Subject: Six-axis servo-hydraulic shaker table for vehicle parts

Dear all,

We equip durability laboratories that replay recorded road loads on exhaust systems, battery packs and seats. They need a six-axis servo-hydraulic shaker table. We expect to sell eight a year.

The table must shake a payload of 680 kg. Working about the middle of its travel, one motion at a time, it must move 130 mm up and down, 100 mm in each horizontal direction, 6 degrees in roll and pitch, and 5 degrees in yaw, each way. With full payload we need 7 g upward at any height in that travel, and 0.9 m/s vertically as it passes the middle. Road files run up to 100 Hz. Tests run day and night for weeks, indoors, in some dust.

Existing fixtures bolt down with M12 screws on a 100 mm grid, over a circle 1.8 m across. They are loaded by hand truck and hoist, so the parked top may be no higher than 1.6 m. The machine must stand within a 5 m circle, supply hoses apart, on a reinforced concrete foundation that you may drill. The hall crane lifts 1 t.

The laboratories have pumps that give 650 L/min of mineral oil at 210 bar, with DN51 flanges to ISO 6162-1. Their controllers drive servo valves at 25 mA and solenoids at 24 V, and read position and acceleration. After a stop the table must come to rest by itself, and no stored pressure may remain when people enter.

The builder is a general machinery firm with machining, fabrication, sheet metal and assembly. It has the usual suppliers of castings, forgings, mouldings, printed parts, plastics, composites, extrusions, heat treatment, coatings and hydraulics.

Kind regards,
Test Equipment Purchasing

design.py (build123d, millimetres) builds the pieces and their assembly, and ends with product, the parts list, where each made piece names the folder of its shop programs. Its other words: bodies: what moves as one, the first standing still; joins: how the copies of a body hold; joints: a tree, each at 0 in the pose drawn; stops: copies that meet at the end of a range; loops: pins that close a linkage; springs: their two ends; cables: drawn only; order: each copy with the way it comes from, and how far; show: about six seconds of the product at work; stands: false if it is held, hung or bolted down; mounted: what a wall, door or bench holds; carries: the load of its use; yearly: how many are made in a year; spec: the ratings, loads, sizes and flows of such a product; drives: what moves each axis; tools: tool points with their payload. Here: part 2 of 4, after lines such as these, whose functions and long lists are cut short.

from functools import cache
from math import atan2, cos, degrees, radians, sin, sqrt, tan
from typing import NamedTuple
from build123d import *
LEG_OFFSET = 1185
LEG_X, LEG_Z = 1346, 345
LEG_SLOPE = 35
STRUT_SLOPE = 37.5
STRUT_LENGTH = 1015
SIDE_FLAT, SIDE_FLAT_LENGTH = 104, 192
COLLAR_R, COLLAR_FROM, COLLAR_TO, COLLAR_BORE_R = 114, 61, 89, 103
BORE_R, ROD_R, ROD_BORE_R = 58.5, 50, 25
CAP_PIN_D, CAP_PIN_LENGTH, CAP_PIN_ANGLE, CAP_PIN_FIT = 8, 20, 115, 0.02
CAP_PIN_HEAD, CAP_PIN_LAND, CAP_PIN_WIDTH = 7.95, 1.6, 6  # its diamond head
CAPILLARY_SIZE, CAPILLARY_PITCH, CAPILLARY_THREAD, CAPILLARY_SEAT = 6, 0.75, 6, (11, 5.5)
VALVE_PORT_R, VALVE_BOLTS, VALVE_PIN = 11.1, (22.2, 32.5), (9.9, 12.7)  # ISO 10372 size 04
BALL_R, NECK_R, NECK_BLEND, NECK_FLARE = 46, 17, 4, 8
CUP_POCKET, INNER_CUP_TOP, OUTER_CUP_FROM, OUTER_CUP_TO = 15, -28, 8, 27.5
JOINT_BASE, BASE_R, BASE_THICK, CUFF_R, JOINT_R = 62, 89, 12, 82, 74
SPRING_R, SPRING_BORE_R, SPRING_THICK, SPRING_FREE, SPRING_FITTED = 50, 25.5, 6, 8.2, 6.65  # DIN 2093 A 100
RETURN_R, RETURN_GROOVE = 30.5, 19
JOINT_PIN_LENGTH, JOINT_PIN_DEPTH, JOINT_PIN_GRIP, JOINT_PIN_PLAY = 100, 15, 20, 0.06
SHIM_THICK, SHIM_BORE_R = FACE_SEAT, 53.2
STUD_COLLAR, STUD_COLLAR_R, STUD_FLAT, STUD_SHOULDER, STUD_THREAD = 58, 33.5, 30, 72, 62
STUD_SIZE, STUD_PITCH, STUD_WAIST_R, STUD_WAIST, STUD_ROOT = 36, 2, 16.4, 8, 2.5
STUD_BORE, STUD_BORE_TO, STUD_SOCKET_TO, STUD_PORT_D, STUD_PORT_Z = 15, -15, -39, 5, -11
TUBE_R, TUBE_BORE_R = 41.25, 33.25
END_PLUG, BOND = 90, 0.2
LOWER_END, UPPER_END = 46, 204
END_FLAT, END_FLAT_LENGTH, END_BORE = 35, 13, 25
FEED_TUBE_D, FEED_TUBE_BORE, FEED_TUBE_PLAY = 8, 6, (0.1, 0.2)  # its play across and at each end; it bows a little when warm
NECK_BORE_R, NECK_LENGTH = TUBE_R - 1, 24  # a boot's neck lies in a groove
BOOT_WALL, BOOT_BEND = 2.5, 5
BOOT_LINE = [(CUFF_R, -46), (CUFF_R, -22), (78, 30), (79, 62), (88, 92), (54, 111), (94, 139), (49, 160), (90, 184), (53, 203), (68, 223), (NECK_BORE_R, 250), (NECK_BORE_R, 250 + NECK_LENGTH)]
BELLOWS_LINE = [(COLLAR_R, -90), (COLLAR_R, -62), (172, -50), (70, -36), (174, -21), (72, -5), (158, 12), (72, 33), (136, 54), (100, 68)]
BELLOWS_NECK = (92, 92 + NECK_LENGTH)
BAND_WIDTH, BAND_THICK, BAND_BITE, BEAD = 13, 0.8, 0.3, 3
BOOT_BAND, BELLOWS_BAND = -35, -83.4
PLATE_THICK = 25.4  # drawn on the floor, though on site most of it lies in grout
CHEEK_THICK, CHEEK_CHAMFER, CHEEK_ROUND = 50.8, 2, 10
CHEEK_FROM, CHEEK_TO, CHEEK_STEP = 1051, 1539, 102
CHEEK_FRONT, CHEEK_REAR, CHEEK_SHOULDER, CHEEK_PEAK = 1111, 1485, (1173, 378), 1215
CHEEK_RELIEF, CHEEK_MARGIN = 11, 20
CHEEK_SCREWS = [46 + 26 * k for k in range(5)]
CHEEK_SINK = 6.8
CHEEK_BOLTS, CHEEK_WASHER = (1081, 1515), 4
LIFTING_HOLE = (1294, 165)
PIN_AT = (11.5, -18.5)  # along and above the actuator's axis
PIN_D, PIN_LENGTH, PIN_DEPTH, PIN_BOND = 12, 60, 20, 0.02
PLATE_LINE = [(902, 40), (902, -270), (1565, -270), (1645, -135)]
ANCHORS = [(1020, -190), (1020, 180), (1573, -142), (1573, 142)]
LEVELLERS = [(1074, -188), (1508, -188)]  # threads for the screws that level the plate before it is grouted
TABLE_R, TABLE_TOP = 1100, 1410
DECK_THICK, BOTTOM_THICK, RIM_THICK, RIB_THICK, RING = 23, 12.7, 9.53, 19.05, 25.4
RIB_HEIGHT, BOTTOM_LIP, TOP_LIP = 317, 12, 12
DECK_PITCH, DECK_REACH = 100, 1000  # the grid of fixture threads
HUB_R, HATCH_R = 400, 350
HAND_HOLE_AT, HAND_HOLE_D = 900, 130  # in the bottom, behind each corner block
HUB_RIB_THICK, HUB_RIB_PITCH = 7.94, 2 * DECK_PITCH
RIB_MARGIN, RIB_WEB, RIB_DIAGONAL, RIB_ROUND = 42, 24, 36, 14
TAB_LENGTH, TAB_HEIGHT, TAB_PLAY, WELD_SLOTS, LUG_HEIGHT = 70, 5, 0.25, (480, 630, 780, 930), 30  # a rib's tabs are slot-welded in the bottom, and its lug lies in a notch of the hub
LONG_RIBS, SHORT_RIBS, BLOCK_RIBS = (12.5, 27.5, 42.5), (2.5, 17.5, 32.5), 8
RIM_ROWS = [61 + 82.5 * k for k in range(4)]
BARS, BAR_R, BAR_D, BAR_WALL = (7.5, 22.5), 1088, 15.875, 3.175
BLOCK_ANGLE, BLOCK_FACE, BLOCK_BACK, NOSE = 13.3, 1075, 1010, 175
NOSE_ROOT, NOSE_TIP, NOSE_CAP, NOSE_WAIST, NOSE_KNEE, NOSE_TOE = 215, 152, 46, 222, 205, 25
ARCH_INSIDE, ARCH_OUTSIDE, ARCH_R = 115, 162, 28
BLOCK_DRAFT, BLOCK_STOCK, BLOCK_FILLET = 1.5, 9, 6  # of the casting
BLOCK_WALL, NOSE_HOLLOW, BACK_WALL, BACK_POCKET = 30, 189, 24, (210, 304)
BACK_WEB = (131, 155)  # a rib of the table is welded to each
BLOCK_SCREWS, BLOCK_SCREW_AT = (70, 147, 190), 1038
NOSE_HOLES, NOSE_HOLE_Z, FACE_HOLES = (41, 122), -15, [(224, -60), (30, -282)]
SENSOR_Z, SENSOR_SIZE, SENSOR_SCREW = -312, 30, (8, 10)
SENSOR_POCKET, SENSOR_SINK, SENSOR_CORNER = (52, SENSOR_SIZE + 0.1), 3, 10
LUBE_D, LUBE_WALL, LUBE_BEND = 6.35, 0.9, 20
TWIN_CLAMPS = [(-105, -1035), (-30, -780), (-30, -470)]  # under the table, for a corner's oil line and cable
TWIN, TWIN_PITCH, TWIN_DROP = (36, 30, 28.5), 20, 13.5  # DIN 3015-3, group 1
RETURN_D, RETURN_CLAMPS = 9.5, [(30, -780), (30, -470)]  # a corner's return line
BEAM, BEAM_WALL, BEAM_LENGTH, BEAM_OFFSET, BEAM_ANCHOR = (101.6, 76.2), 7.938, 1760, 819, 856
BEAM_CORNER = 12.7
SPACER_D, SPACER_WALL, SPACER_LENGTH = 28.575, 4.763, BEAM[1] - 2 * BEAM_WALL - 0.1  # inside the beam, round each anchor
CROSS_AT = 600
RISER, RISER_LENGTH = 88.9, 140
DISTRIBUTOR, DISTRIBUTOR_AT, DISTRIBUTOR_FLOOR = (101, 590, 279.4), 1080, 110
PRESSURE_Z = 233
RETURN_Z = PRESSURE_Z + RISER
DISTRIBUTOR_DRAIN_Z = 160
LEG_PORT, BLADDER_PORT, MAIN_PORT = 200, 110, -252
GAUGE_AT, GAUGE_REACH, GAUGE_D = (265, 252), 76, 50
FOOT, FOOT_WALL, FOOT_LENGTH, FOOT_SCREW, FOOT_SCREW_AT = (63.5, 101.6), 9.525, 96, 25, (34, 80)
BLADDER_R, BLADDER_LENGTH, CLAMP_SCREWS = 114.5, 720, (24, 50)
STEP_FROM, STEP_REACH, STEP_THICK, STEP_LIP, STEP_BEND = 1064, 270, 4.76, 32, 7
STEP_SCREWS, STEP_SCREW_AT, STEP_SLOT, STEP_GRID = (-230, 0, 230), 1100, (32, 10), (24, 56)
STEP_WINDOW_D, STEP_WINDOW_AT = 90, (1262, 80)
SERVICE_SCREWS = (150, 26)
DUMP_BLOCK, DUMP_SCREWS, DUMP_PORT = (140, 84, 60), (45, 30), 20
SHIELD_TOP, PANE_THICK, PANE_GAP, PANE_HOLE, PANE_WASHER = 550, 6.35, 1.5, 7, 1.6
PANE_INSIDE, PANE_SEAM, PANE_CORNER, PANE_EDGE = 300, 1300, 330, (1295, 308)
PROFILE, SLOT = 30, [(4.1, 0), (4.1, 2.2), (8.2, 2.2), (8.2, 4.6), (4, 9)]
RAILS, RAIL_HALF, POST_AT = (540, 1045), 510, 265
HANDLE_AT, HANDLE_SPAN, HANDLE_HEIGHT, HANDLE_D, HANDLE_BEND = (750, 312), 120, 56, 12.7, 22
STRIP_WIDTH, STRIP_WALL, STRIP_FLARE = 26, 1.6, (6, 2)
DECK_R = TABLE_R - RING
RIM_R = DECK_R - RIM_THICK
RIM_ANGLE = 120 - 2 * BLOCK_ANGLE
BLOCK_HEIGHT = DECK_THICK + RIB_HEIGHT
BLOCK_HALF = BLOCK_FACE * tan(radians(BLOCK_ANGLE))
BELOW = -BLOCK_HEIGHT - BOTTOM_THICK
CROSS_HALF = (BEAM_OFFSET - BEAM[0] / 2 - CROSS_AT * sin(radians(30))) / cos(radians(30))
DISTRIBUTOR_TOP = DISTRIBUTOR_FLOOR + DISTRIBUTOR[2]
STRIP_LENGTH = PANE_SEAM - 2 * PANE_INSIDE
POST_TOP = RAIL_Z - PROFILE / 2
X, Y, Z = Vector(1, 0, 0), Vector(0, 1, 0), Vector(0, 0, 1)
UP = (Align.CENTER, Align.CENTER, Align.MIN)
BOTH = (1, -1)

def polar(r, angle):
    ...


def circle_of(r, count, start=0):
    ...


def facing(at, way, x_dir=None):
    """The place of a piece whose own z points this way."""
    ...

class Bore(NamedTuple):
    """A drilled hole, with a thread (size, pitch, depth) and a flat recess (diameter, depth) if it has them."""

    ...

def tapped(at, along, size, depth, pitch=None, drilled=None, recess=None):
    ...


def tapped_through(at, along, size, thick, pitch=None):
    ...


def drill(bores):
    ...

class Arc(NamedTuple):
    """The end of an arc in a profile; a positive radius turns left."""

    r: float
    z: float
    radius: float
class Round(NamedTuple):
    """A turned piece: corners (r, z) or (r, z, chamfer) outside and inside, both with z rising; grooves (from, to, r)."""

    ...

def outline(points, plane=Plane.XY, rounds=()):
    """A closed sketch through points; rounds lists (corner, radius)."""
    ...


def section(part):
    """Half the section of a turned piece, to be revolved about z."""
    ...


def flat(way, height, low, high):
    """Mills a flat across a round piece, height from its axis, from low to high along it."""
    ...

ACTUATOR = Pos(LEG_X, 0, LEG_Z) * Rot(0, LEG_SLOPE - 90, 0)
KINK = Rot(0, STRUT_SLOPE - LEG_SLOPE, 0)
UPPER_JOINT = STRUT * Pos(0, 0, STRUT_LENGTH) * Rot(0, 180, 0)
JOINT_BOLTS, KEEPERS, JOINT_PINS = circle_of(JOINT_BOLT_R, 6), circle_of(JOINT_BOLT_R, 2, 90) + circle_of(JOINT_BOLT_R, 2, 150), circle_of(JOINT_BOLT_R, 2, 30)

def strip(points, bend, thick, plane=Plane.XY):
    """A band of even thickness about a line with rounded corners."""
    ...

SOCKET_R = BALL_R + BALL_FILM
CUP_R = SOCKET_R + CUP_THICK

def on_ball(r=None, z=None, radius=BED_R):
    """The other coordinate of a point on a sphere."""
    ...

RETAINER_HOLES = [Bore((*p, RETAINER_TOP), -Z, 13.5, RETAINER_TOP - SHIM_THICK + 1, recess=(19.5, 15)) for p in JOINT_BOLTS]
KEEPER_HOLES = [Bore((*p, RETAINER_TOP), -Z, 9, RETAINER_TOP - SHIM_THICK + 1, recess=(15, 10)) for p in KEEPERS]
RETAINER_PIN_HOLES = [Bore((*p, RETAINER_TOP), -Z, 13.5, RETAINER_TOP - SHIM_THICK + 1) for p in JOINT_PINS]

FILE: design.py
def make_outer_cup():
    with BuildPart() as cup:
        revolve(section(Round(*([(on_ball(z=OUTER_CUP_FROM, radius=r), OUTER_CUP_FROM), Arc(on_ball(z=OUTER_CUP_TO, radius=r), OUTER_CUP_TO, r)] for r in (CUP_R, SOCKET_R)))))
    return cup.part


def make_shim():
    with BuildPart() as shim:
        with BuildSketch():
            Circle(JOINT_R)
            Circle(SHIM_BORE_R, mode=Mode.SUBTRACT)
            for hole in RETAINER_HOLES + KEEPER_HOLES + RETAINER_PIN_HOLES:
                with Locations(hole.at[:2]):
                    Circle(hole.d / 2, mode=Mode.SUBTRACT)
        extrude(amount=SHIM_THICK)
    return shim.part


# The stud's collar is drawn onto the strut end with 120 kN (650 N m, between the flats of both). With the rated force and the joint's friction
# its thread then sees 36 MPa each way, against 42 that it bears for good, and its neck 130, against 300. The mouths of its oil holes are rounded
STUD_END, STUD_POLE = STUD_SHOULDER + STUD_THREAD, 1 - BALL_R
STUD_POLE_PORT = Bore((0, 0, STUD_POLE), Z, STUD_PORT_D, STUD_SOCKET_TO - STUD_POLE + 1)
STUD_OILWAYS = [Bore((0, 0, STUD_END), -Z, STUD_BORE, STUD_END - STUD_BORE_TO), Bore((0, 0, STUD_BORE_TO), -Z, FEED_TUBE_D + FEED_TUBE_PLAY[0], STUD_BORE_TO - STUD_SOCKET_TO),
                *(Bore((0, side * BALL_R, STUD_PORT_Z), -side * Y, STUD_PORT_D, BALL_R - STUD_PORT_D) for side in BOTH)]
FEED_TUBE_FROM = STUD_SOCKET_TO + FEED_TUBE_PLAY[1]
FEED_TUBE_LENGTH = STRUT_LENGTH - 2 * FEED_TUBE_FROM
NECK_FROM = on_ball(r=NECK_R + NECK_BLEND, radius=BALL_R + NECK_BLEND)
STUD_RELIEF = [(STUD_WAIST_R + STUD_ROOT, STUD_SHOULDER), Arc(STUD_WAIST_R, STUD_SHOULDER + STUD_ROOT, -STUD_ROOT), (STUD_WAIST_R, STUD_SHOULDER + STUD_WAIST),
               Arc(STUD_SIZE / 2, STUD_SHOULDER + STUD_WAIST + on_ball(r=STUD_WAIST_R + STUD_ROOT - STUD_SIZE / 2, radius=STUD_ROOT), -STUD_ROOT)]


def stud_neck(r):
    """From the ball of this radius to the collar."""
    blend, share = BALL_R + NECK_BLEND - r, r / (BALL_R + NECK_BLEND)
    return [Arc(share * (NECK_R + NECK_BLEND), share * NECK_FROM, r), Arc(NECK_R, NECK_FROM, -blend), (NECK_R, STUD_COLLAR - NECK_FLARE), Arc(NECK_R + NECK_FLARE, STUD_COLLAR, -NECK_FLARE), (STUD_COLLAR_R, STUD_COLLAR)]


def ball_stud(r, neck, relief):
    return Round([(on_ball(z=STUD_POLE, radius=r), STUD_POLE), Arc(r, 0, r), *neck, (STUD_COLLAR_R, STUD_SHOULDER, 0.5), *relief, (STUD_SIZE / 2, STUD_END, 1.5)])


def make_ball_stud():
    with BuildPart() as stud:
        revolve(section(ball_stud(BALL_R, stud_neck(BALL_R), STUD_RELIEF)))
        for side in BOTH:
            flat(side * X, STUD_FLAT, STUD_COLLAR - 1, STUD_SHOULDER + 1)
        drill([STUD_POLE_PORT, *STUD_OILWAYS])
    return stud.part


END_SOCKET = tapped((0, 0, 0), Z, STUD_SIZE, STUD_THREAD + 4, STUD_PITCH)


def strut_end(length):
    plug, end, thread = TUBE_BORE_R - BOND, length + END_PLUG, END_SOCKET.thread[2]
    return Round([(TUBE_R, 0, 3), (TUBE_R, length, 0.5), (plug, length), (plug, end, 1.5)],
                 [(STUD_SIZE / 2, 0, 1.5), (STUD_SIZE / 2, thread), (END_SOCKET.d / 2, thread), (END_SOCKET.d / 2, END_SOCKET.depth), (END_BORE / 2, END_SOCKET.depth), (END_BORE / 2, end)],
                 [(length - NECK_LENGTH - 7, length - 2, NECK_BORE_R)])


def make_strut_end(length):
    with BuildPart() as end:
        revolve(section(strut_end(length)))
        for side in BOTH:
            flat(side * X, END_FLAT, -1, END_FLAT_LENGTH)
    return end.part


def make_lower_strut_end():
    return make_strut_end(LOWER_END)


def make_upper_strut_end():
    return make_strut_end(UPPER_END)


def boot_wall(line):
    """The wall of a boot whose inside follows the line."""
    return strip([(r + BOOT_WALL / 2, z) for r, z in line], BOOT_BEND, BOOT_WALL, Plane.XZ)


def beads(r, z, sides):
    """Beads on a cuff, which keep its clamp at z."""
    with BuildSketch(Plane.XZ) as sketch:
        with Locations(*[(r + BOOT_WALL, z + side * (BAND_WIDTH + BEAD + 0.2) / 2) for side in sides]):
            Rectangle(BEAD, BEAD)
    return sketch.sketch


def make_boot():
    with BuildPart() as boot:
        revolve(boot_wall(BOOT_LINE))
        revolve(beads(CUFF_R, BOOT_BAND, BOTH))
    return boot.part


def make_bellows():
    """Its folds lie on the actuator's axis and its neck on the strut's."""
    r, z = BELLOWS_LINE[-1]
    neck = [Plane(KINK).offset(h) for h in BELLOWS_NECK]
    with BuildPart() as bellows:
        revolve(boot_wall(BELLOWS_LINE))
        revolve(beads(COLLAR_R, BELLOWS_BAND, [1]))
        split(bisect_by=Plane.XY.offset(z - 3), keep=Keep.BOTTOM)
        rim = sorted(edge.radius for edge in bellows.faces().filter_by(Plane.XY).sort_by(Axis.Z)[-1].edges())
        for radii, mode in (((rim[1], NECK_BORE_R + BOOT_WALL), Mode.ADD), ((rim[0], NECK_BORE_R), Mode.SUBTRACT)):
            lift = BOOT_WALL * (mode == Mode.ADD)
            for plane, radius in zip((Plane.XY.offset(z - 3), neck[0].offset(lift), neck[1]), (radii[0], radii[1], radii[1])):
                with BuildSketch(plane):
                    Circle(radius)
            loft(ruled=True, mode=mode)
    return bellows.part


# ---------------------------------------------------------------- Pedestals

def on_axis(along, above=0):
    """A point in a cheek's outline, from the middle of the actuator."""
    p = (ACTUATOR * Pos(above, 0, along)).position
    return p.X - CHEEK_FROM, p.Z - PLATE_THICK


def cheek_line(hand):
    def slope(x):
        return LEG_Z - PLATE_THICK + CHEEK_MARGIN / cos(radians(LEG_SLOPE)) + (LEG_X - x) * tan(radians(LEG_SLOPE))

    toe, heel = CHEEK_FRONT - 6, CHEEK_REAR - 2
    points = [(CHEEK_FROM, 0), (toe, 0), (toe, CHEEK_RELIEF), (heel, CHEEK_RELIEF), (heel, 0), (CHEEK_TO, 0), (CHEEK_TO, CHEEK_STEP), (CHEEK_REAR, CHEEK_STEP), (CHEEK_REAR, slope(CHEEK_REAR)),
              (CHEEK_PEAK, slope(CHEEK_PEAK)), CHEEK_SHOULDER, (CHEEK_FRONT, CHEEK_STEP), (CHEEK_FROM, CHEEK_STEP)]
    return [(hand * (x - CHEEK_FROM), z) for x, z in points]


def cheek_holes(hand):
    """For the screws into the actuator, for its dowel, for a lifting eye, and for the bolts into the floor plate."""
    screws = [Bore((hand * x, z, CHEEK_THICK), -Z, 13.5, CHEEK_THICK + 1, recess=(20, CHEEK_SINK)) for x, z in (on_axis(way * s) for way in BOTH for s in CHEEK_SCREWS)]
    pins = [Bore((hand * x, z, CHEEK_THICK), -Z, PIN_D, CHEEK_THICK + 1) for x, z in [on_axis(*PIN_AT)]]
    eyes = [tapped_through((hand * (LIFTING_HOLE[0] - CHEEK_FROM), LIFTING_HOLE[1], CHEEK_THICK), -Z, 12, CHEEK_THICK)]
    bolts = [Bore((hand * (x - CHEEK_FROM), CHEEK_STEP, CHEEK_THICK / 2), -Y, 25, CHEEK_STEP + 1) for x in CHEEK_BOLTS]
    return screws, pins, eyes, bolts


def cheek_face(hand):
    line = cheek_line(hand)
    return outline(line, rounds=[(line[k], CHEEK_ROUND) for k in (2, 3, 7, 11)])


def make_cheek(hand):
    with BuildPart() as cheek:
        extrude(cheek_face(hand), CHEEK_THICK, dir=Z)
        chamfer(cheek.edges().group_by(Axis.Z)[-1].filter_by_position(Axis.Y, CHEEK_RELIEF + 1, LEG_X), CHEEK_CHAMFER)
        drill(sum(cheek_holes(hand), []))
    return cheek.part


def make_right_cheek():
    return make_cheek(1)


def make_left_cheek():
    return make_cheek(-1)


def on_plate(x, y, side):
    """A point beside a leg, in the frame of the corner that two legs share."""
    p = (Rot(0, 0, 30) * Pos(x, y - LEG_OFFSET)).position
    return p.X, -side * p.Y


CHEEK_Y = SIDE_FLAT + CHEEK_THICK / 2
PLATE_ANCHORS = [Bore((*on_plate(*p, side), PLATE_THICK), -Z, 24, PLATE_THICK + 1) for side in BOTH for p in ANCHORS]
PLATE_THREADS = [tapped_through((*on_plate(x, y * CHEEK_Y, side), PLATE_THICK), -Z, 24, PLATE_THICK) for side in BOTH for y in BOTH for x in CHEEK_BOLTS]
PLATE_LEVELLERS = [tapped_through((*on_plate(*p, side), PLATE_THICK), -Z, 12, PLATE_THICK) for side in BOTH for p in LEVELLERS]


def plate_face():
    notch = (PLATE_LINE[-1][0] / cos(radians(30)), 0)
    return outline([*(on_plate(*p, -1) for p in PLATE_LINE), notch, *(on_plate(*p, 1) for p in PLATE_LINE[::-1])])


def make_floor_plate():
    with BuildPart() as plate:
        extrude(plate_face(), PLATE_THICK, dir=Z)
        drill(PLATE_ANCHORS + PLATE_THREADS + PLATE_LEVELLERS)
    return plate.part


# ---------------------------------------------------------------- Table

def sector(inner, outer, start, end):
    """A part of a ring, between two angles."""
    with BuildSketch() as sketch:
        with BuildLine():
            for r in (inner, outer):
                CenterArc((0, 0), r, start, end - start)
            for angle in (start, end):
                Line(polar(inner, angle), polar(outer, angle))
        make_face()
    return sketch.sketch


GRID = [DECK_PITCH * (k + 0.5) for k in range(DECK_REACH // DECK_PITCH)]
# The deck is larger than a plate and than the router's reach, so four quarters are welded together
DECK_QUARTERS = {"Rear right deck": (1, 1), "Rear left deck": (-1, 1), "Front left deck": (-1, -1), "Front right deck": (1, -1)}


def block_plan(far):
    """The wedge that a corner block takes out of the table, on its x axis."""
    spread = tan(radians(BLOCK_ANGLE))
    return outline([(BLOCK_BACK, -BLOCK_BACK * spread), (far, -far * spread), (far, far * spread), (BLOCK_BACK, BLOCK_BACK * spread)])


def deck_face(sides):
    with BuildSketch() as sketch:
        Circle(DECK_R)
        for corner in (-90, 30, 150):
            add(Rot(0, 0, corner) * block_plan(TABLE_R), mode=Mode.SUBTRACT)
        with Locations(Vector(sides) * TABLE_R / 2):
            Rectangle(TABLE_R, TABLE_R, mode=Mode.INTERSECT)
    return sketch.sketch


def deck_holes(sides):
    """They are blind, so that none meets a rib"""
    return [tapped((sides[0] * x, sides[1] * y, DECK_THICK), -Z, 16, 14.3, 1.5, drilled=16.6) for x in GRID for y in GRID if x * x + y * y < DECK_REACH**2]


# The welded table goes out to be stress relieved, and is finished there in one piece on a portal mill: the face with the blocks' tops, its threads,
# and the six joint seats. Welding moves deck and seats by up to 3; the deck has 8 of stock and the seats 4 or more. The table is levelled by the three tops, which have 2.5
def make_deck(sides):
    with BuildPart() as deck:
        extrude(deck_face(sides), DECK_THICK, dir=Z)
        drill(deck_holes(sides))
    return deck.part


def make_rear_right_deck():
    return make_deck(DECK_QUARTERS["Rear right deck"])


def make_rear_left_deck():
    return make_deck(DECK_QUARTERS["Rear left deck"])


def make_front_left_deck():
    return make_deck(DECK_QUARTERS["Front left deck"])


def make_front_right_deck():
    return make_deck(DECK_QUARTERS["Front right deck"])


BAR_PLACES = [polar(BAR_R, side * angle) for angle in BARS for side in BOTH]
BOTTOM_SCREWS = [tuple((Rot(0, 0, side * 60) * Pos(BLOCK_SCREW_AT, -side * across)).position)[:2] for side in BOTH for across in BLOCK_SCREWS]
BOTTOM_HOLES = [Bore((*p, 0), Z, d, BOTTOM_THICK + 1) for spots, d in ((BAR_PLACES, 9), (BOTTOM_SCREWS, 13.5)) for p in spots]
BOTTOM_THREADS = [tapped_through(tuple((Rot(0, 0, turn) * Pos(-y, x)).position), Z, 6, BOTTOM_THICK) for turn, clamps in ((60, TWIN_CLAMPS), (-60, RETURN_CLAMPS)) for x, y in clamps]


def bottom_face():
    """A third of the bottom skin, open under the hub"""
    with BuildSketch() as sketch:
        add(sector(HATCH_R, TABLE_R, -60, 60))
        with Locations(*[Rot(0, 0, side * 60) * Pos(BLOCK_FACE + BOTTOM_LIP, 0) for side in BOTH]):  # the struts pass 18 clear of it in every mix of strokes
            Rectangle(100, TABLE_R, align=(Align.MIN, Align.CENTER), mode=Mode.SUBTRACT)
        with Locations(*[polar(HAND_HOLE_AT, side * 60) for side in BOTH]):
            Circle(HAND_HOLE_D / 2, mode=Mode.SUBTRACT)
        kinds = ((LONG_RIBS, LONG_RIB), (SHORT_RIBS, SHORT_RIB), ([60 - BLOCK_RIBS], BLOCK_RIB))
        with Locations(*[Rot(0, 0, side * angle) * Pos(r, 0) for angles, rib in kinds for angle in angles for side in BOTH for r in WELD_SLOTS if r > rib[1]]):
            RectangleRounded(TAB_LENGTH + 2 * TAB_PLAY, RIB_THICK + 2 * TAB_PLAY, 0.5, mode=Mode.SUBTRACT)
    return sketch.sketch


def make_bottom_third():
    with BuildPart() as bottom:
        extrude(bottom_face(), BOTTOM_THICK, dir=Z)
        drill(BOTTOM_HOLES + BOTTOM_THREADS)
    return bottom.part


HUB_NOTCHES = [(middle + side * angle) % 360 for middle in (-30, 90, 210) for angle in (*LONG_RIBS, 60 - BLOCK_RIBS) for side in BOTH]
NOTCH_ANGLE = degrees((RIB_THICK + 2 * TAB_PLAY) / (HUB_R - RIM_THICK))


def make_hub():
    with BuildPart() as hub:
        with BuildSketch():
            Circle(HUB_R)
            Circle(HUB_R - RIM_THICK, mode=Mode.SUBTRACT)
        extrude(amount=RIB_HEIGHT)
        for angle in HUB_NOTCHES:
            extrude(sector(HATCH_R, HUB_R + 1, angle - NOTCH_ANGLE / 2, angle + NOTCH_ANGLE / 2), LUG_HEIGHT + TAB_PLAY, dir=Z, mode=Mode.SUBTRACT)
    return hub.part


def hub_rib_face(offset):
    with BuildSketch() as sketch:
        Rectangle(2 * sqrt((HUB_R - RIM_THICK - RIB_GAP) ** 2 - (offset + HUB_RIB_THICK / 2) ** 2), RIB_HEIGHT)
        with Locations(*[(k * HUB_RIB_PITCH, 0) for k in (-1, 0, 1)]):
            Rectangle(HUB_RIB_THICK + 2 * TAB_PLAY, RIB_HEIGHT, align=(Align.CENTER, Align.MIN), mode=Mode.SUBTRACT)
    return sketch.sketch


def make_hub_rib(offset):
    with BuildPart() as rib:
        extrude(hub_rib_face(offset), HUB_RIB_THICK)
    return rib.part


def make_middle_hub_rib():
    return make_hub_rib(0)


def make_side_hub_rib():
    return make_hub_rib(HUB_RIB_PITCH)


RIB_GAP = 0.05
BLOCK_RIB_R = (BLOCK_BACK - RIB_THICK / 2 * sin(radians(BLOCK_RIBS))) / cos(radians(BLOCK_RIBS))
# Outer and inner radius, and diagonals. The two ribs of a corner block are solid: with the rim they take its 55 kN at 3 MPa of shear.
# A short rib goes in after its neighbour and is welded on its open side only
LONG_RIB, SHORT_RIB, BLOCK_RIB = (RIM_R, HUB_R, 3), (RIM_R, RIM_R - 240, 1), (BLOCK_RIB_R, HUB_R, 0)
RIB_HOLES = [tapped((0, row - DECK_THICK, RIB_THICK / 2), X, 10, 24) for row in RIM_ROWS]


def rib_windows(length, diagonals):
    """They leave a truss that carries the shear between deck and bottom."""
    bay, height = (length - RIB_MARGIN - RIB_WEB) / diagonals, RIB_HEIGHT - 2 * RIB_WEB
    with BuildSketch() as windows:
        with Locations((RIB_MARGIN, RIB_WEB)):
            Rectangle(diagonals * bay, height, align=(Align.MIN, Align.MIN))
        for k in range(diagonals):
            with Locations((RIB_MARGIN + (k + 0.5) * bay, RIB_HEIGHT / 2)):
                Rectangle(2 * RIB_HEIGHT, RIB_DIAGONAL, rotation=(-1) ** k * degrees(atan2(height, bay)), mode=Mode.SUBTRACT)
        fillet(windows.vertices(), RIB_ROUND)
    return windows.sketch


def rib_face(outer, inner, diagonals):
    """A rib with its tabs and its lug, from its outer end and its upper edge"""
    length = outer - RIB_GAP - inner
    with BuildSketch() as sketch:
        Rectangle(length, RIB_HEIGHT, align=(Align.MIN, Align.MIN))
        with Locations(*[(outer - RIB_GAP - r, RIB_HEIGHT) for r in WELD_SLOTS if r > inner]):
            Rectangle(TAB_LENGTH, 2 * TAB_HEIGHT)
        chamfer(sketch.vertices().group_by(Axis.Y)[-1], 1.5)
        if inner == HUB_R:
            with Locations((length, RIB_HEIGHT)):
                Rectangle(2 * (RIM_THICK - 1), LUG_HEIGHT, align=(Align.CENTER, Align.MAX))
        if diagonals:
            add(rib_windows(length, diagonals), mode=Mode.SUBTRACT)
    return sketch.sketch


def make_rib(outer, inner, diagonals, holes=()):
    with BuildPart() as rib:
        extrude(rib_face(outer, inner, diagonals), RIB_THICK)
        if holes:
            drill(holes)
    return rib.part


def make_long_rib():
    return make_rib(*LONG_RIB, RIB_HOLES)


def make_short_rib():
    return make_rib(*SHORT_RIB, RIB_HOLES)


def make_block_rib():
    return make_rib(*BLOCK_RIB)


RIM_COLUMNS = [side * angle for angle in LONG_RIBS + SHORT_RIBS for side in BOTH]
RIM_HOLES = [Bore((*polar(DECK_R, angle), -row), -Vector(*polar(1, angle)), 12, RIM_THICK + 1) for angle in RIM_COLUMNS for row in RIM_ROWS]


def make_rim_panel():
    with BuildPart() as rim:
        extrude(Pos(0, 0, -BLOCK_HEIGHT) * sector(RIM_R, DECK_R, -RIM_ANGLE / 2, RIM_ANGLE / 2), RIB_HEIGHT, dir=Z)
        drill(RIM_HOLES)
    return rim.part


RING_HOLES = [tapped((*p, -RING), Z, 8, 18) for p in BAR_PLACES]


def make_edge_ring():
    with BuildPart() as ring:
        extrude(sector(DECK_R, TABLE_R, -RIM_ANGLE / 2, RIM_ANGLE / 2), RING, dir=-Z)
        drill(RING_HOLES)
    return ring.part


BAR_LENGTH = BLOCK_HEIGHT - RING


def make_bar_sleeve():
    with BuildPart() as sleeve:
        Cylinder(BAR_D / 2, BAR_LENGTH, align=UP)
        Cylinder(BAR_D / 2 - BAR_WALL, BAR_LENGTH, align=UP, mode=Mode.SUBTRACT)
    return sleeve.part


# Corner block, from the middle of its upper edge; the nose points to -y.
SEAT = Pos(0, BLOCK_FACE - LEG_OFFSET, -TABLE_TOP) * UPPER_JOINT * Pos(0, 0, -JOINT_BASE)
SEATS = [Plane(SEAT), Plane(Pos(0, 2 * SEAT.position.Y) * Rot(0, 0, 180) * SEAT)]
SEAT_R = BASE_R + 0.2
SEAT_REACH = SEAT.position.X / cos(radians(STRUT_SLOPE))
LUBE_Z = SEAT.position.Z + SEAT_REACH * sin(radians(STRUT_SLOPE))
SEAT_HOLES = [tapped_through(tuple(seat.from_local_coords(p)), -seat.z_dir, 12, BLOCK_WALL) for seat in SEATS for p in JOINT_BOLTS]
SEAT_PIN_HOLES = [Bore(tuple(seat.from_local_coords(p)), -seat.z_dir, PIN_D + PIN_BOND, JOINT_PIN_DEPTH + 2) for seat in SEATS for p in JOINT_PINS]
LUBE_PORT = tapped((0, -NOSE, LUBE_Z), Y, 10, 12, 1, drilled=NOSE + SEAT.position.Y, recess=(18, 2))
BLOCK_OILWAYS = [Bore(tuple(seat.origin + Y * behind), -seat.z_dir, 12.5, SEAT_REACH + 1) for seat in SEATS for behind in (0, RETURN_R)]  # feed and return
OIL_RIB_BACK = SEAT.position.Y + RETURN_R + BLOCK_WALL / 2
RETURN_PORT = tapped((0, OIL_RIB_BACK, LUBE_Z), -Y, 10, 10, 1, drilled=BLOCK_WALL / 2)
BLOCK_FRONT_HOLES = [LUBE_PORT, *(tapped((side * x, -NOSE, NOSE_HOLE_Z), Y, 10, 20, recess=(20, 2)) for x in NOSE_HOLES for side in BOTH)]
BLOCK_FACE_HOLES = [tapped((side * x, 0, z), Y, 10, 18, drilled=thick) for (x, z), thick in zip(FACE_HOLES, (BLOCK_FACE - BLOCK_BACK + 1, BACK_WALL + 1)) for side in BOTH]
# The accelerometer lies between the two long walls of its pocket, which hold its axes true to 0.2 degrees
SENSOR_SEAT = Plane(origin=(0, SENSOR_SINK, SENSOR_Z), z_dir=-Y, x_dir=X)
SENSOR_SCREWS = [(SENSOR_SCREW[0], side * SENSOR_SCREW[1]) for side in BOTH]
SENSOR_HOLES = [tapped(tuple(SENSOR_SEAT.from_local_coords(p)), Y, 4, 12) for p in SENSOR_SCREWS]
BLOCK_BOTTOM_HOLES = [tapped((side * x, BLOCK_FACE - BLOCK_SCREW_AT, -BLOCK_HEIGHT), Z, 12, 26) for x in BLOCK_SCREWS for side in BOTH]


def flank(z, out=BLOCK_STOCK):
    """A point of the nose's flank, which stands this far out from the seat."""
    return SEAT.position.X + (z - SEAT.position.Z) * tan(radians(STRUT_SLOPE)) + out / cos(radians(STRUT_SLOPE)), z


def mirrored(half):
    return [*dict.fromkeys([*half, *((-x + 0, z) for x, z in half[::-1])])]

def block_core(reach=NOSE):
    """The hollow of the nose, open to the back; a rib round the oilways stays"""
    (x, z), end = flank(-NOSE_HOLLOW, -BLOCK_WALL), -NOSE_WAIST + 4
    line = mirrored([flank(-BLOCK_WALL, -BLOCK_WALL), (x, z), (x, end)])
    with BuildPart() as core:
        extrude(outline(line, Plane.XZ.offset(NOSE - BACK_WALL), [(p, 6) for p in line]), NOSE + reach - BACK_WALL, dir=Y, taper=-0.5)
        with BuildSketch(Plane.XZ.offset(-OIL_RIB_BACK)):
            for side in BOTH:
                with Locations(Pos(0, LUBE_Z) * Rot(0, 0, side * (90 - STRUT_SLOPE)) * Pos(0, -SEAT_REACH / 2)):
                    SlotCenterToCenter(SEAT_REACH, BLOCK_WALL, rotation=90)
        extrude(amount=NOSE, mode=Mode.SUBTRACT)
        along_rib = core.edges().filter_by(lambda edge: edge.bounding_box().size.Y > BLOCK_WALL and edge.bounding_box().max.Y < 0)
        fillet(along_rib.filter_by(lambda edge: not 1 < abs(edge.center().X) < BLOCK_WALL), BLOCK_FILLET)
        fillet(core.edges().group_by(Axis.Y)[0], BLOCK_FILLET / 2)
    return core.part


def block_lip(top):
    """It carries the edge ring on across the block's face, to the nose."""
    side_view = [*top, (-NOSE, NOSE * tan(radians(BLOCK_DRAFT)) - RING), (0, -RING), (0, -NOSE_CAP), (top[0][0], -NOSE_CAP)]
    with BuildPart() as lip:
        extrude(outline(side_view, Plane.YZ, [((0, -RING), BLOCK_FILLET / 2)]), BLOCK_HALF, both=True)
        extrude(outline(mirrored([(BLOCK_HALF - TOP_LIP, -TOP_LIP), (BLOCK_HALF, 0), (BLOCK_HALF - TOP_LIP, TOP_LIP)])), NOSE_CAP, both=True, mode=Mode.INTERSECT)
    return lip.part


def block_casting(stock=0, draft=0):
    """The corner block as its pattern forms it, with this stock and draft on its top and its bottom."""
    low, back, rise = -BLOCK_HEIGHT - stock, BLOCK_FACE - BLOCK_BACK, tan(radians(draft))
    half = [(NOSE_ROOT + 10, 10), (NOSE_ROOT + 10, -NOSE_CAP), flank(-NOSE_CAP), flank(-NOSE_WAIST), (ARCH_OUTSIDE, -BLOCK_HEIGHT - 10), (ARCH_INSIDE, -BLOCK_HEIGHT - 10), (0, -NOSE_WAIST - 12)]
    rounds = [(half[-1], ARCH_R), *(((side * half[k][0], half[k][1]), r) for side in BOTH for k, r in ((2, 8), (3, 14)))]
    side_view = [*((y, stock - abs(y) * rise) for y in (back, 0, -NOSE)), (-NOSE, -NOSE_KNEE), (-NOSE_TOE, NOSE_TOE - BLOCK_HEIGHT), *((y, low + abs(y) * rise) for y in (-NOSE_TOE, 0, back))]
    pockets = [(-BACK_POCKET[0], -BACK_WEB[1]), (-BACK_WEB[0], BACK_WEB[0]), (BACK_WEB[1], BACK_POCKET[0])]
    lip = block_lip(side_view[:3])
    with BuildPart() as block:
        extrude(outline(mirrored(half), Plane.XZ, rounds), NOSE, dir=-Y, taper=BLOCK_DRAFT)
        extrude(outline(mirrored([(NOSE_ROOT, 0), (NOSE_TIP, -NOSE)])), 2 * BLOCK_HEIGHT, both=True, mode=Mode.INTERSECT)
        extrude(Pos(0, BLOCK_FACE, 10) * Rot(0, 0, -90) * block_plan(BLOCK_FACE), BLOCK_HEIGHT + 20, dir=-Z)
        extrude(outline(side_view, Plane.YZ, [((-NOSE, -NOSE_KNEE), 30)]), 2 * NOSE_ROOT, both=True, mode=Mode.INTERSECT)
        face = block.faces().filter_by(Plane.XZ).filter_by_position(Axis.Y, -0.1, 0.1)
        fillet(face.edges().filter_by(lambda edge: abs(edge.center().X) < NOSE_ROOT + 1 and -BLOCK_HEIGHT + 1 < edge.center().Z < -1), BLOCK_FILLET)
        add(lip)
        for left, right in pockets:
            pocket = [(left, -BACK_WALL), (right, -BACK_WALL), (right, -BACK_POCKET[1]), (left, -BACK_POCKET[1])]
            extrude(outline(pocket, Plane.XZ.offset(-BACK_WALL), [(p, 10) for p in pocket]), back, dir=Y, taper=-BLOCK_DRAFT, mode=Mode.SUBTRACT)
        fillet(block.faces().filter_by(Plane.XZ).filter_by_position(Axis.Y, BACK_WALL - 0.1, BACK_WALL + 0.1).edges(), BLOCK_FILLET)
    return block.part


def make_corner_block():
    casting, core = block_casting(), block_core()
    with BuildPart() as block:
        add(casting)
        add(core, mode=Mode.SUBTRACT)
        for seat in SEATS:  # the joint slides in from the front and stops in the round end
            with BuildSketch(Plane(origin=seat.origin, z_dir=seat.z_dir, x_dir=-Y)):
                with Locations((NOSE / 2, 0)):
                    SlotCenterToCenter(NOSE, 2 * SEAT_R)
            extrude(amount=2 * BLOCK_STOCK, mode=Mode.SUBTRACT)
        with BuildSketch(SENSOR_SEAT):
            RectangleRounded(*SENSOR_POCKET, SENSOR_CORNER)
        extrude(amount=SENSOR_SINK, mode=Mode.SUBTRACT)
        drill([*SEAT_HOLES, *SEAT_PIN_HOLES, *BLOCK_OILWAYS, RETURN_PORT, *BLOCK_FRONT_HOLES, *BLOCK_FACE_HOLES, *SENSOR_HOLES, *BLOCK_BOTTOM_HOLES])
    return block.part


LUBE_STAND = 15
LUBE_LINE = [(0, -NOSE - LUBE_STAND, LUBE_Z - 18), (0, -NOSE - LUBE_STAND, -NOSE_KNEE + 14), *((TWIN_CLAMPS[0][0] - TWIN_PITCH / 2, y, BELOW - TWIN_DROP) for y in (-60, 85))]


def bent(points, bend, d, wall=0):
    """Rod or tube along a line with rounded corners."""
    with BuildPart() as rod:
        with BuildLine() as path:
            FilletPolyline(*points, radius=bend)
        with BuildSketch(Plane(origin=points[0], z_dir=Vector(points[1]) - Vector(points[0]))):
            Circle(d / 2)
            if wall:
                Circle(d / 2 - wall, mode=Mode.SUBTRACT)
        sweep(path=path.wire())
    return rod.part


def make_lube_pipe():
    return bent(LUBE_LINE, LUBE_BEND, LUBE_D, LUBE_WALL)


# ---------------------------------------------------------------- Central unit

def box_tube(size, length):
    with BuildPart() as tube:
        with BuildSketch(Plane.YZ):
            RectangleRounded(*size, BEAM_CORNER)
            RectangleRounded(size[0] - 2 * BEAM_WALL, size[1] - 2 * BEAM_WALL, BEAM_CORNER - BEAM_WALL, mode=Mode.SUBTRACT)
        extrude(amount=length / 2, both=True)
    return tube.part


def on_beam(x, y, side):
    """A point of a corner's frame, in the frame of the beam whose end lies there."""
    p = (Pos(0, BEAM_OFFSET) * Rot(0, 0, -30) * Pos(x, -y)).position
    return side * p.X, p.Y


def in_wall(points, height=BEAM[1]):
    return [tapped_through((*p, height / 2), -Z, 8, BEAM_WALL) for p in points]


def four(x, y, at=0):
    return [(at + a * x, b * y) for a in BOTH for b in BOTH]


BEAM_ANCHORS = [Bore((side * BEAM_ANCHOR, 0, BEAM[1] / 2), -Z, 18, BEAM[1] + 1) for side in BOTH]
BEAM_FOOT_HOLES = in_wall([on_beam(DISTRIBUTOR_AT + x * FOOT_SCREW, DISTRIBUTOR[1] / 2 + FOOT_SCREW_AT[0], side) for side in BOTH for x in BOTH])
UNIT_HOLES = in_wall(four(*SERVICE_SCREWS))  # for the service manifold or the connector box


def make_frame_beam(holes=()):
    tube = box_tube(BEAM, BEAM_LENGTH)
    with BuildPart() as beam:
        add(tube)
        drill([*BEAM_ANCHORS, *BEAM_FOOT_HOLES, *holes])
    return beam.part


def make_front_beam():
    return make_frame_beam()


def make_side_beam():
    return make_frame_beam(UNIT_HOLES)


def make_anchor_spacer():
    with BuildPart() as spacer:
        Cylinder(SPACER_D / 2, SPACER_LENGTH, align=UP)
        Cylinder(SPACER_D / 2 - SPACER_WALL, SPACER_LENGTH, align=UP, mode=Mode.SUBTRACT)
    return spacer.part


CROSS_POST_HOLES = in_wall([(side * RAIL_HALF, 0) for side in BOTH])
CROSS_CLAMP_HOLES = in_wall(four(*CLAMP_SCREWS[::-1], -BLADDER_PORT)[::3])
RISER_HOLES = in_wall(four(*CLAMP_SCREWS[::-1])[::3], RISER)


def make_cross_beam():
    """Its y points to the machine's middle, where it is longer."""
    tube = box_tube(BEAM, 4 * CROSS_HALF)
    with BuildPart() as beam:
        add(tube)
        for side in BOTH:
            split(bisect_by=Plane(origin=(side * CROSS_HALF, 0, 0), z_dir=(-side * cos(radians(30)), sin(radians(30)), 0)))
        drill(CROSS_POST_HOLES + CROSS_CLAMP_HOLES)
    return beam.part


def make_riser():
    tube = box_tube((RISER, RISER), RISER_LENGTH)
    with BuildPart() as riser:
        add(tube)
        drill(RISER_HOLES)
    return riser.part


FOOT_HOLES = [*(Bore((FOOT_SCREW_AT[0], side * FOOT_SCREW, FOOT_WALL), -Z, 9, FOOT_WALL + 1) for side in BOTH),
              *(Bore((FOOT_WALL, side * FOOT_SCREW, FOOT_SCREW_AT[1]), -X, 11, FOOT_WALL + 1) for side in BOTH)]


def make_foot():
    with BuildPart() as foot:
        extrude(outline([(0, 0), (FOOT[0], 0), (FOOT[0], FOOT_WALL), (FOOT_WALL, FOOT_WALL), (FOOT_WALL, FOOT[1]), (0, FOOT[1])], Plane.XZ), FOOT_LENGTH / 2, both=True)
        drill(FOOT_HOLES)
    return foot.part


# Distribution block: a pressure and a return gallery run from end to end. All ports are to ISO 9974, on ground faces.
LEVELS = [z - DISTRIBUTOR_FLOOR for z in (PRESSURE_Z, RETURN_Z)]
DRAIN_LEVEL = DISTRIBUTOR_DRAIN_Z - DISTRIBUTOR_FLOOR
END_PORTS = {side: [tapped((0, side * DISTRIBUTOR[1] / 2, z), -side * Y, 33, 21, 2, drilled=DISTRIBUTOR[1] / 2 + 1 + side * (DUMP_PORT / 2 + 3)) for z in LEVELS] for side in BOTH}
LEG_PORTS = [tapped((DISTRIBUTOR[0] / 2, side * LEG_PORT, z), -X, 27, 19, 2, drilled=DISTRIBUTOR[0] / 2) for side in (-1, 1) for z in LEVELS]
BLADDER_PORTS = [tapped((-DISTRIBUTOR[0] / 2, side * BLADDER_PORT, z), X, 33, 21, 2, drilled=DISTRIBUTOR[0] / 2) for side, z in zip((-1, 1), LEVELS)]
MAIN_PORTS = [tapped((-DISTRIBUTOR[0] / 2, MAIN_PORT, z), X, 33, 21, 2, drilled=DISTRIBUTOR[0] / 2) for z in LEVELS]
DRAIN_PORTS = [tapped((side * DISTRIBUTOR[0] / 2, 0, DRAIN_LEVEL), -side * X, size, 15, 1.5, drilled=DISTRIBUTOR[0] / 2 + 1) for side, size in zip(BOTH, (14, 18))]
DISTRIBUTOR_FOOT_HOLES = [tapped((x * FOOT_SCREW, side * DISTRIBUTOR[1] / 2, BEAM[1] + FOOT_SCREW_AT[1] - DISTRIBUTOR_FLOOR), -side * Y, 10, 18) for side in BOTH for x in BOTH]
DISTRIBUTOR_POST_HOLES = [tapped((RAILS[1] - DISTRIBUTOR_AT, side * POST_AT, DISTRIBUTOR[2]), -Z, 8, 12) for side in BOTH]
DISTRIBUTOR_STEP_HOLES = [tapped((STEP_SCREW_AT - DISTRIBUTOR_AT, y, DISTRIBUTOR[2]), -Z, 10, 18) for y in STEP_SCREWS]
GAUGE_PORT = tapped((DISTRIBUTOR[0] / 2, *GAUGE_AT), -X, 10, 11, 1, drilled=DISTRIBUTOR[0] / 2 + 3)
GAUGE_LINK = tapped((0, GAUGE_AT[0] + 2, DISTRIBUTOR[2]), -Z, 10, 11, 1, drilled=DISTRIBUTOR[2] - LEVELS[1] - 8)
DUMP_SEAT = facing((DISTRIBUTOR[0] / 2, 0, sum(LEVELS) / 2), X, Z)
DUMP_PORTS = [Bore((DISTRIBUTOR[0] / 2, 0, z), -X, DUMP_PORT, DISTRIBUTOR[0] / 2 - 8) for z in LEVELS]
DUMP_HOLES = [tapped(tuple((DUMP_SEAT * Pos(p)).position), -X, 8, 18) for p in four(*DUMP_SCREWS)]
DISTRIBUTOR_HOLES = [*END_PORTS[1], *END_PORTS[-1], *LEG_PORTS, *BLADDER_PORTS, *MAIN_PORTS, *DRAIN_PORTS, *DUMP_PORTS, *DUMP_HOLES, GAUGE_PORT, GAUGE_LINK, *DISTRIBUTOR_FOOT_HOLES, *DISTRIBUTOR_POST_HOLES, *DISTRIBUTOR_STEP_HOLES]


def make_distribution_block():
    with BuildPart() as block:
        Box(*DISTRIBUTOR, align=UP)
        drill(DISTRIBUTOR_HOLES)
    return block.part


def step_openings():
    """Staggered slots for grip, two round windows, and the screw holes."""
    windows = [Vector(STEP_WINDOW_AT[0] - STEP_FROM, side * STEP_WINDOW_AT[1]) for side in BOTH]
    slots = [spot.position + X * (84 + row * STEP_GRID[0]) for row in range(7) for spot in GridLocations(0, STEP_GRID[1], 1, 10 - row % 2)]
    with BuildSketch() as sketch:
        with Locations(*[p for p in slots if all((p - q).length > (STEP_WINDOW_D + STEP_SLOT[0]) / 2 + STEP_THICK for q in windows)]):
            SlotOverall(*STEP_SLOT, rotation=90)
        with Locations(*windows):
            Circle(STEP_WINDOW_D / 2)
        with Locations(*[(STEP_SCREW_AT - STEP_FROM, y) for y in STEP_SCREWS]):
            Circle(5.5)
    return sketch.sketch


def make_step_plate():
    edge = STEP_REACH - STEP_THICK / 2
    with BuildPart() as step:
        extrude(strip([(0, STEP_THICK / 2), (edge, STEP_THICK / 2), (edge, STEP_THICK - STEP_LIP)], STEP_BEND + STEP_THICK / 2, STEP_THICK, Plane.XZ), DISTRIBUTOR[1] / 2, both=True)
        extrude(step_openings(), STEP_THICK, mode=Mode.SUBTRACT)
    return step.part


# ---------------------------------------------------------------- Shield

def profile_line():
    """A 30 x 30 profile with a T-slot of 8 in each side."""
    side = [(-PROFILE / 2, PROFILE / 2 - 1.5), (1.5 - PROFILE / 2, PROFILE / 2), *((-x, PROFILE / 2 - depth) for x, depth in SLOT), *((x, PROFILE / 2 - depth) for x, depth in SLOT[::-1])]
    return [(round(p.X, 3), round(p.Y, 3)) for k in range(4) for p in (Vector(*q).rotate(Axis.Z, -90 * k) for q in side)]


def profile_holes(length, posts=()):
    ends = [tapped((0, 0, 0), Z, 8, 20), tapped((0, 0, length), -Z, 8, 20)]
    return ends, [Bore((PROFILE / 2, 0, z), -X, 8.5, PROFILE, recess=(15, SLOT[-1][1] + 1)) for z in posts]


INNER_RAIL = (2 * RAIL_HALF - PROFILE, ())
OUTER_RAIL = (INNER_RAIL[0], [INNER_RAIL[0] / 2 + side * POST_AT for side in BOTH])
SHORT_RAIL = (RAILS[1] - RAILS[0] - PROFILE, [CROSS_AT - RAILS[0] - PROFILE / 2])
LONG_POST, SHORT_POST = (POST_TOP - BEAM[1], ()), (POST_TOP - DISTRIBUTOR_TOP, ())


def make_profile(length, posts):
    with BuildPart() as profile:
        extrude(outline(profile_line()), length, dir=Z)
        drill(sum(profile_holes(length, posts), []))
    return profile.part


def make_inner_rail():
    return make_profile(*INNER_RAIL)


def make_outer_rail():
    return make_profile(*OUTER_RAIL)


def make_short_rail():
    return make_profile(*SHORT_RAIL)


def make_long_post():
    return make_profile(*LONG_POST)


def make_short_post():
    return make_profile(*SHORT_POST)


CUBES = [(x, side * RAIL_HALF) for x in RAILS for side in BOTH]
HANDLE_FEET = [(HANDLE_AT[0] + end * HANDLE_SPAN / 2, side * HANDLE_AT[1]) for side in BOTH for end in BOTH]


PANE_HOLES = [p for p in CUBES + HANDLE_FEET if p[1] > 0]


# Polycarbonate is routed. A third of the shield is longer than the router's table, so two like panes are cemented edge to edge
def pane_face():
    seam = [(Rot(0, 0, 60) * Pos(r, -across)).position for r, across in ((2 * PANE_INSIDE, PANE_GAP), (PANE_SEAM, PANE_GAP), (PANE_SEAM, PANE_CORNER))]
    return outline([(seam[0].X, 0), (PANE_EDGE[0], 0), PANE_EDGE, *((p.X, p.Y) for p in seam[::-1])])


def make_pane():
    with BuildPart() as pane:
        extrude(pane_face(), PANE_THICK, dir=Z)
        drill([Bore((*p, 0), Z, PANE_HOLE, PANE_THICK + 1) for p in PANE_HOLES])
    return pane.part


def strip_line():
    """An H that takes the edges of two panes; its lips are flared to lead them in."""
    lip = [(STRIP_WIDTH / 2 - STRIP_FLARE[0], PANE_THICK / 2 + 0.1), (STRIP_WIDTH / 2, PANE_THICK / 2 + 0.1 + STRIP_FLARE[1])]
    half = [(PANE_GAP - 0.5, lip[0][1]), *lip, *((x, y + STRIP_WALL) for x, y in lip[::-1])]
    right = [*((x, -y) for x, y in half[::-1]), *half]
    return [*right, *((-x, -y) for x, y in right)]


def make_seam_strip():
    with BuildPart() as seam:
        extrude(outline(strip_line()), STRIP_LENGTH, dir=Z)
    return seam.part


HANDLE_LINE = [(-HANDLE_SPAN / 2, 0, 0), (-HANDLE_SPAN / 2, 0, HANDLE_HEIGHT), (HANDLE_SPAN / 2, 0, HANDLE_HEIGHT), (HANDLE_SPAN / 2, 0, 0)]
HANDLE_HOLES = [tapped((side * HANDLE_SPAN / 2, 0, 0), Z, 6, 12) for side in BOTH]


def make_handle():
    rod = bent(HANDLE_LINE, HANDLE_BEND, HANDLE_D)
    with BuildPart() as handle:
        add(rod)
        drill(HANDLE_HOLES)
    return handle.part


# ---------------------------------------------------------------- Bought parts

HEADS = {4: (7, 3), 5: (8.5, 4), 6: (10, 5), 8: (13, 6), 10: (16, 8), 12: (18, 10), 16: (24, 14), 24: (36, 19)}  # head and key
BUTTONS = {5: (9.5, 2.75, 3), 6: (10.5, 3.3, 4), 8: (14, 4.4, 5), 10: (17.5, 5.5, 6)}  # head, height and key
HEXAGONS = {8: (13, 5.3, 6.8), 10: (16, 6.4, 8.4), 12: (18, 7.5, 10.8), 16: (24, 10, 14.8), 20: (30, 12.5, 18)}  # flats, bolt head and nut


def male(size, pitch, start, end):
    return [{"male": True, "d": size, "pitch": pitch, "from": [0, 0, start], "to": [0, 0, end]}]


def female(bores):
    return [{"male": False, "d": b.thread[0], "pitch": b.thread[1], "from": list(b.at), "to": list(Vector(b.at) + b.along * b.thread[2])} for b in bores]


def hexagon(flats, z, height, mode=Mode.ADD, at=Location()):
    with BuildSketch(Plane(at).offset(z)) as sketch:
        RegularPolygon(flats / 2, 6, major_radius=False)
    extrude(sketch.sketch, height, mode=mode)


def disc(d, z, height, mode=Mode.ADD, at=Location()):
    with Locations(at * Pos(0, 0, z)):
        Cylinder(d / 2, height, align=UP, mode=mode)


def make_cap_screw(size, length):
    with BuildPart() as screw:
        disc(HEADS[size][0], 0, size)
        disc(size, -length, length)
        hexagon(HEADS[size][1], size / 2, size, Mode.SUBTRACT)
    return screw.part


def make_button_screw(size, length):
    head, height, key = BUTTONS[size]
    with BuildPart() as screw:
        Cone(head / 2, 0.3 * head, height, align=UP)
        disc(size, -length, length)
        hexagon(key, height / 3, height, Mode.SUBTRACT)
    return screw.part


def make_hex_bolt(size, length):
    with BuildPart() as bolt:
        hexagon(HEXAGONS[size][0], 0, HEXAGONS[size][1])
        disc(size, -length, length)
    return bolt.part


def make_flange_bolt(length):
    with BuildPart() as bolt:
        disc(22.3, 0, 2)
        hexagon(15, 0, 10)
        disc(10, -length, length)
    return bolt.part


def make_pull_dowel(length):
    with BuildPart() as dowel:
        disc(PIN_D, 0, length)
        chamfer(dowel.edges().filter_by(GeomType.CIRCLE), 1)
        disc(6, length - 12, 12, Mode.SUBTRACT)
    return dowel.part


def make_dowel(d, length):
    with BuildPart() as dowel:
        disc(d, 0, length)
    return dowel.part


def make_diamond_pin():
    """The spigot centres a cap and the pin only clocks it: its lands lie along the bolt circle, and its head is relieved along the radius, x"""
    with BuildPart() as pin:
        disc(CAP_PIN_D, -CAP_PIN_LENGTH / 2, CAP_PIN_LENGTH / 2)
        diamond = outline(mirrored([(CAP_PIN_LAND / 2, -CAP_PIN_HEAD / 2), (CAP_PIN_WIDTH / 2, 0), (CAP_PIN_LAND / 2, CAP_PIN_HEAD / 2)]))
        with BuildSketch():
            Circle(CAP_PIN_HEAD / 2)
            add(diamond, mode=Mode.INTERSECT)
        extrude(amount=CAP_PIN_LENGTH / 2)
    return pin.part


def make_taper_plug(size):
    with BuildPart() as plug:
        disc(size, -8, 8)
        hexagon(size / 2, -4, 4, Mode.SUBTRACT)
    return plug.part


def make_capillary():
    """Its head seats on a bonded sealing ring, and its screen lies under the key's socket."""
    with BuildPart() as restrictor:
        disc(10, 0, 2.5)
        disc(CAPILLARY_SIZE, -CAPILLARY_THREAD, CAPILLARY_THREAD)
        hexagon(3, -0.5, 3, Mode.SUBTRACT)
        disc(2.5, -4, 4, Mode.SUBTRACT)
        disc(0.6, -CAPILLARY_THREAD, CAPILLARY_THREAD, Mode.SUBTRACT)
    return restrictor.part


def make_disc_spring():
    """As it sits in the joint."""
    with BuildPart() as spring:
        revolve(outline([(SPRING_R, 0), (SPRING_R, SPRING_THICK), (SPRING_BORE_R, SPRING_FITTED), (SPRING_BORE_R, SPRING_FITTED - SPRING_THICK)], Plane.XZ))
    return spring.part


def make_breather():
    """Its pleated mesh is drawn as a cone"""
    with BuildPart() as breather:
        revolve(outline([(16.5, 0), (16.5, -8), (14.5, -8), (4, -30), (0, -30), (0, -29), (3.4, -29), (13.5, -8), (13.5, 0)], Plane.XZ))
        hexagon(24, -5, 5, Mode.SUBTRACT)
    return breather.part


def make_twin_clamp(d):
    """Its two halves and its cover plate are drawn as one"""
    with BuildPart() as clamp:
        Box(*TWIN, align=UP)
        for side in BOTH:
            disc(d, -TWIN[1] / 2, TWIN[1], Mode.SUBTRACT, facing((side * TWIN_PITCH / 2, 0, TWIN_DROP), Y))
        disc(7, 0, TWIN[2], Mode.SUBTRACT)
    return clamp.part


def make_nut(size, nylon=0):
    """A plain nut, or a lock nut whose nylon ring stands this high on it."""
    flats, _, height = HEXAGONS[size]
    with BuildPart() as nut:
        hexagon(flats, 0, height)
        if nylon:
            disc(flats - 1, height, nylon)
        disc(size, 0, height + nylon, Mode.SUBTRACT)
    return nut.part


def make_ring(bore, d, height):
    with BuildPart() as ring:
        disc(d, 0, height)
        disc(bore, 0, height, Mode.SUBTRACT)
    return ring.part


def make_stud(size, length, bore=0):
    with BuildPart() as stud:
        disc(size, -length, length)
        if bore:
            disc(bore, -length, length, Mode.SUBTRACT)
    return stud.part


def make_anchor(size, length, hole, filled):
    """A resin anchor with the resin that fills its hole in the steel. It goes ten diameters into the foundation, but is drawn only above the floor"""
    with BuildPart() as anchor:
        disc(size, 0, length)
        disc(hole - 0.2, 0, filled)
    return anchor.part


def make_o_ring(bore, cord):
    """Its round cord is drawn with eight sides"""
    with BuildPart() as ring:
        with BuildSketch(Plane.XZ):
            with Locations(((bore + cord) / 2, 0)):
                RegularPolygon(cord / 2, 8, major_radius=False, rotation=22.5)
        revolve()
    return ring.part


def make_lip_seal(r, width):
    """A U-cup whose lips are drawn into the rod and the groove."""
    with BuildPart() as seal:
        revolve(outline([(ROD_R + 0.4, 0), (r, 0), (r + 0.4, width), (r - 1.2, width), ((r + ROD_R) / 2, width / 2), (ROD_R + 0.9, width), (ROD_R - 0.7, width)], Plane.XZ))
    return seal.part


def make_band_clamp(r):
    with BuildPart() as band:
        disc(2 * (r + BAND_THICK), -BAND_WIDTH / 2, BAND_WIDTH)
        with Locations((r + 4, 0, 0)):
            Box(8, 24, BAND_WIDTH - 3)
        disc(2 * r, -BAND_WIDTH / 2, BAND_WIDTH, Mode.SUBTRACT)
    return band.part


COIL_LENGTH, CORE_LENGTH, CORE_THREAD, TIE_LENGTH = 354, 356, 10, 308


def make_lvdt_coil():
    with BuildPart() as coil:
        disc(18, -15, 15)
        hexagon(24, 0, 8)
        disc(20, 0, COIL_LENGTH)
        disc(7, 2, COIL_LENGTH, Mode.SUBTRACT)
        chamfer(coil.edges().group_by(Axis.Z)[-1].sort_by(SortBy.RADIUS)[0], 4)
    return coil.part


def make_lvdt_core():
    with BuildPart() as core:
        disc(5, -CORE_THREAD, CORE_THREAD + CORE_LENGTH)
        disc(10, 0, 4)
        disc(6, CORE_LENGTH - 100, 100)
        for z in (CORE_LENGTH - 100, CORE_LENGTH - 10):  # guide rings of PTFE
            disc(6.8, z, 6)
        hexagon(3, CORE_LENGTH - 3, 3, Mode.SUBTRACT)
    return core.part


PLUG_HEIGHT = 58


def make_lvdt_plug():
    with BuildPart() as plug:
        revolve(outline([(0, -12), (10, -12), (10, 0), (14, 0), (14, 5), (11, 5), (11, 12), (13, 12), (13, 30), (10, 32), (10, 42), (5.5, PLUG_HEIGHT), (0, PLUG_HEIGHT)], Plane.XZ))
    return plug.part


VALVE_BODY = 30
VALVE_PLUGS = {side: facing((side * 92, 0, 62), side * X) for side in BOTH}


def make_servo_valve(plug_side):
    """Spool body with its end caps, torque motor cover, and plug over port B (1) or A (-1); z points away from the port face, and P lies toward y."""
    with BuildPart() as valve:
        with BuildSketch() as body:
            Rectangle(84, 92)
            chamfer(body.vertices(), 10)
        extrude(amount=VALVE_BODY)
        disc(60, 0, 46)
        fillet(valve.edges().group_by(Axis.Z)[-1], 6)
        with BuildSketch(Plane.XY.offset(46)) as cover:
            Rectangle(70, 46)
            chamfer(cover.vertices(), 6)
        extrude(amount=34, taper=3)
        for p in four(27, 14):
            disc(5.5, 80, 1.5, at=Pos(p))
        for end in BOTH:
            cap = facing((0, end * 46, VALVE_BODY / 2), end * Y, X)
            with Locations(cap):
                Box(40, VALVE_BODY - 4, 4, align=UP)
            for p in four(14, 7):
                disc(7, 4, 3, at=cap * Pos(p))
        for d, z, height in ((22, -60, 40), (29, -48, 12), (26, -30, 16), (14, -14, 14)):
            disc(d, z, height, at=VALVE_PLUGS[plug_side])
        disc(2.4, -2.2, 2.2, at=Pos(-VALVE_PIN[0], VALVE_PIN[1]))
        drill([*(Bore((*p, 0), Z, 8.5, VALVE_BODY + 1) for p in four(*VALVE_BOLTS)), *(Bore((*p, 0), Z, 8.2, 12) for p in circle_of(VALVE_PORT_R, 4))])
    return valve.part


def make_diaphragm_accumulator():
    with BuildPart() as vessel:
        revolve(outline([(0, 20), (42, 20), (42, 108), (0, 108)], Plane.XZ, [((42, 20), 36), ((42, 108), 36)]))
        disc(86, 60, 8)
        disc(18, -12, 12)
        hexagon(32, 0, 24)
        hexagon(30, 104, 42)
        disc(10, -12, 30, Mode.SUBTRACT)
    return vessel.part


def make_bladder_accumulator():
    with BuildPart() as vessel:
        ends = [(BLADDER_R, 70), (BLADDER_R, BLADDER_LENGTH - 35)]
        revolve(outline([(0, ends[0][1]), *ends, (0, ends[1][1])], Plane.XZ, [(p, 105) for p in ends]))
        disc(33, -18, 18)
        hexagon(55, 0, 24)
        disc(76, 24, 70)
        disc(42, BLADDER_LENGTH - 45, 45)
        disc(24, -18, 80, Mode.SUBTRACT)
    return vessel.part


CLAMP_FOOT, CLAMP_LOCK = 6, 15  # the lock's angle above the vessel's middle
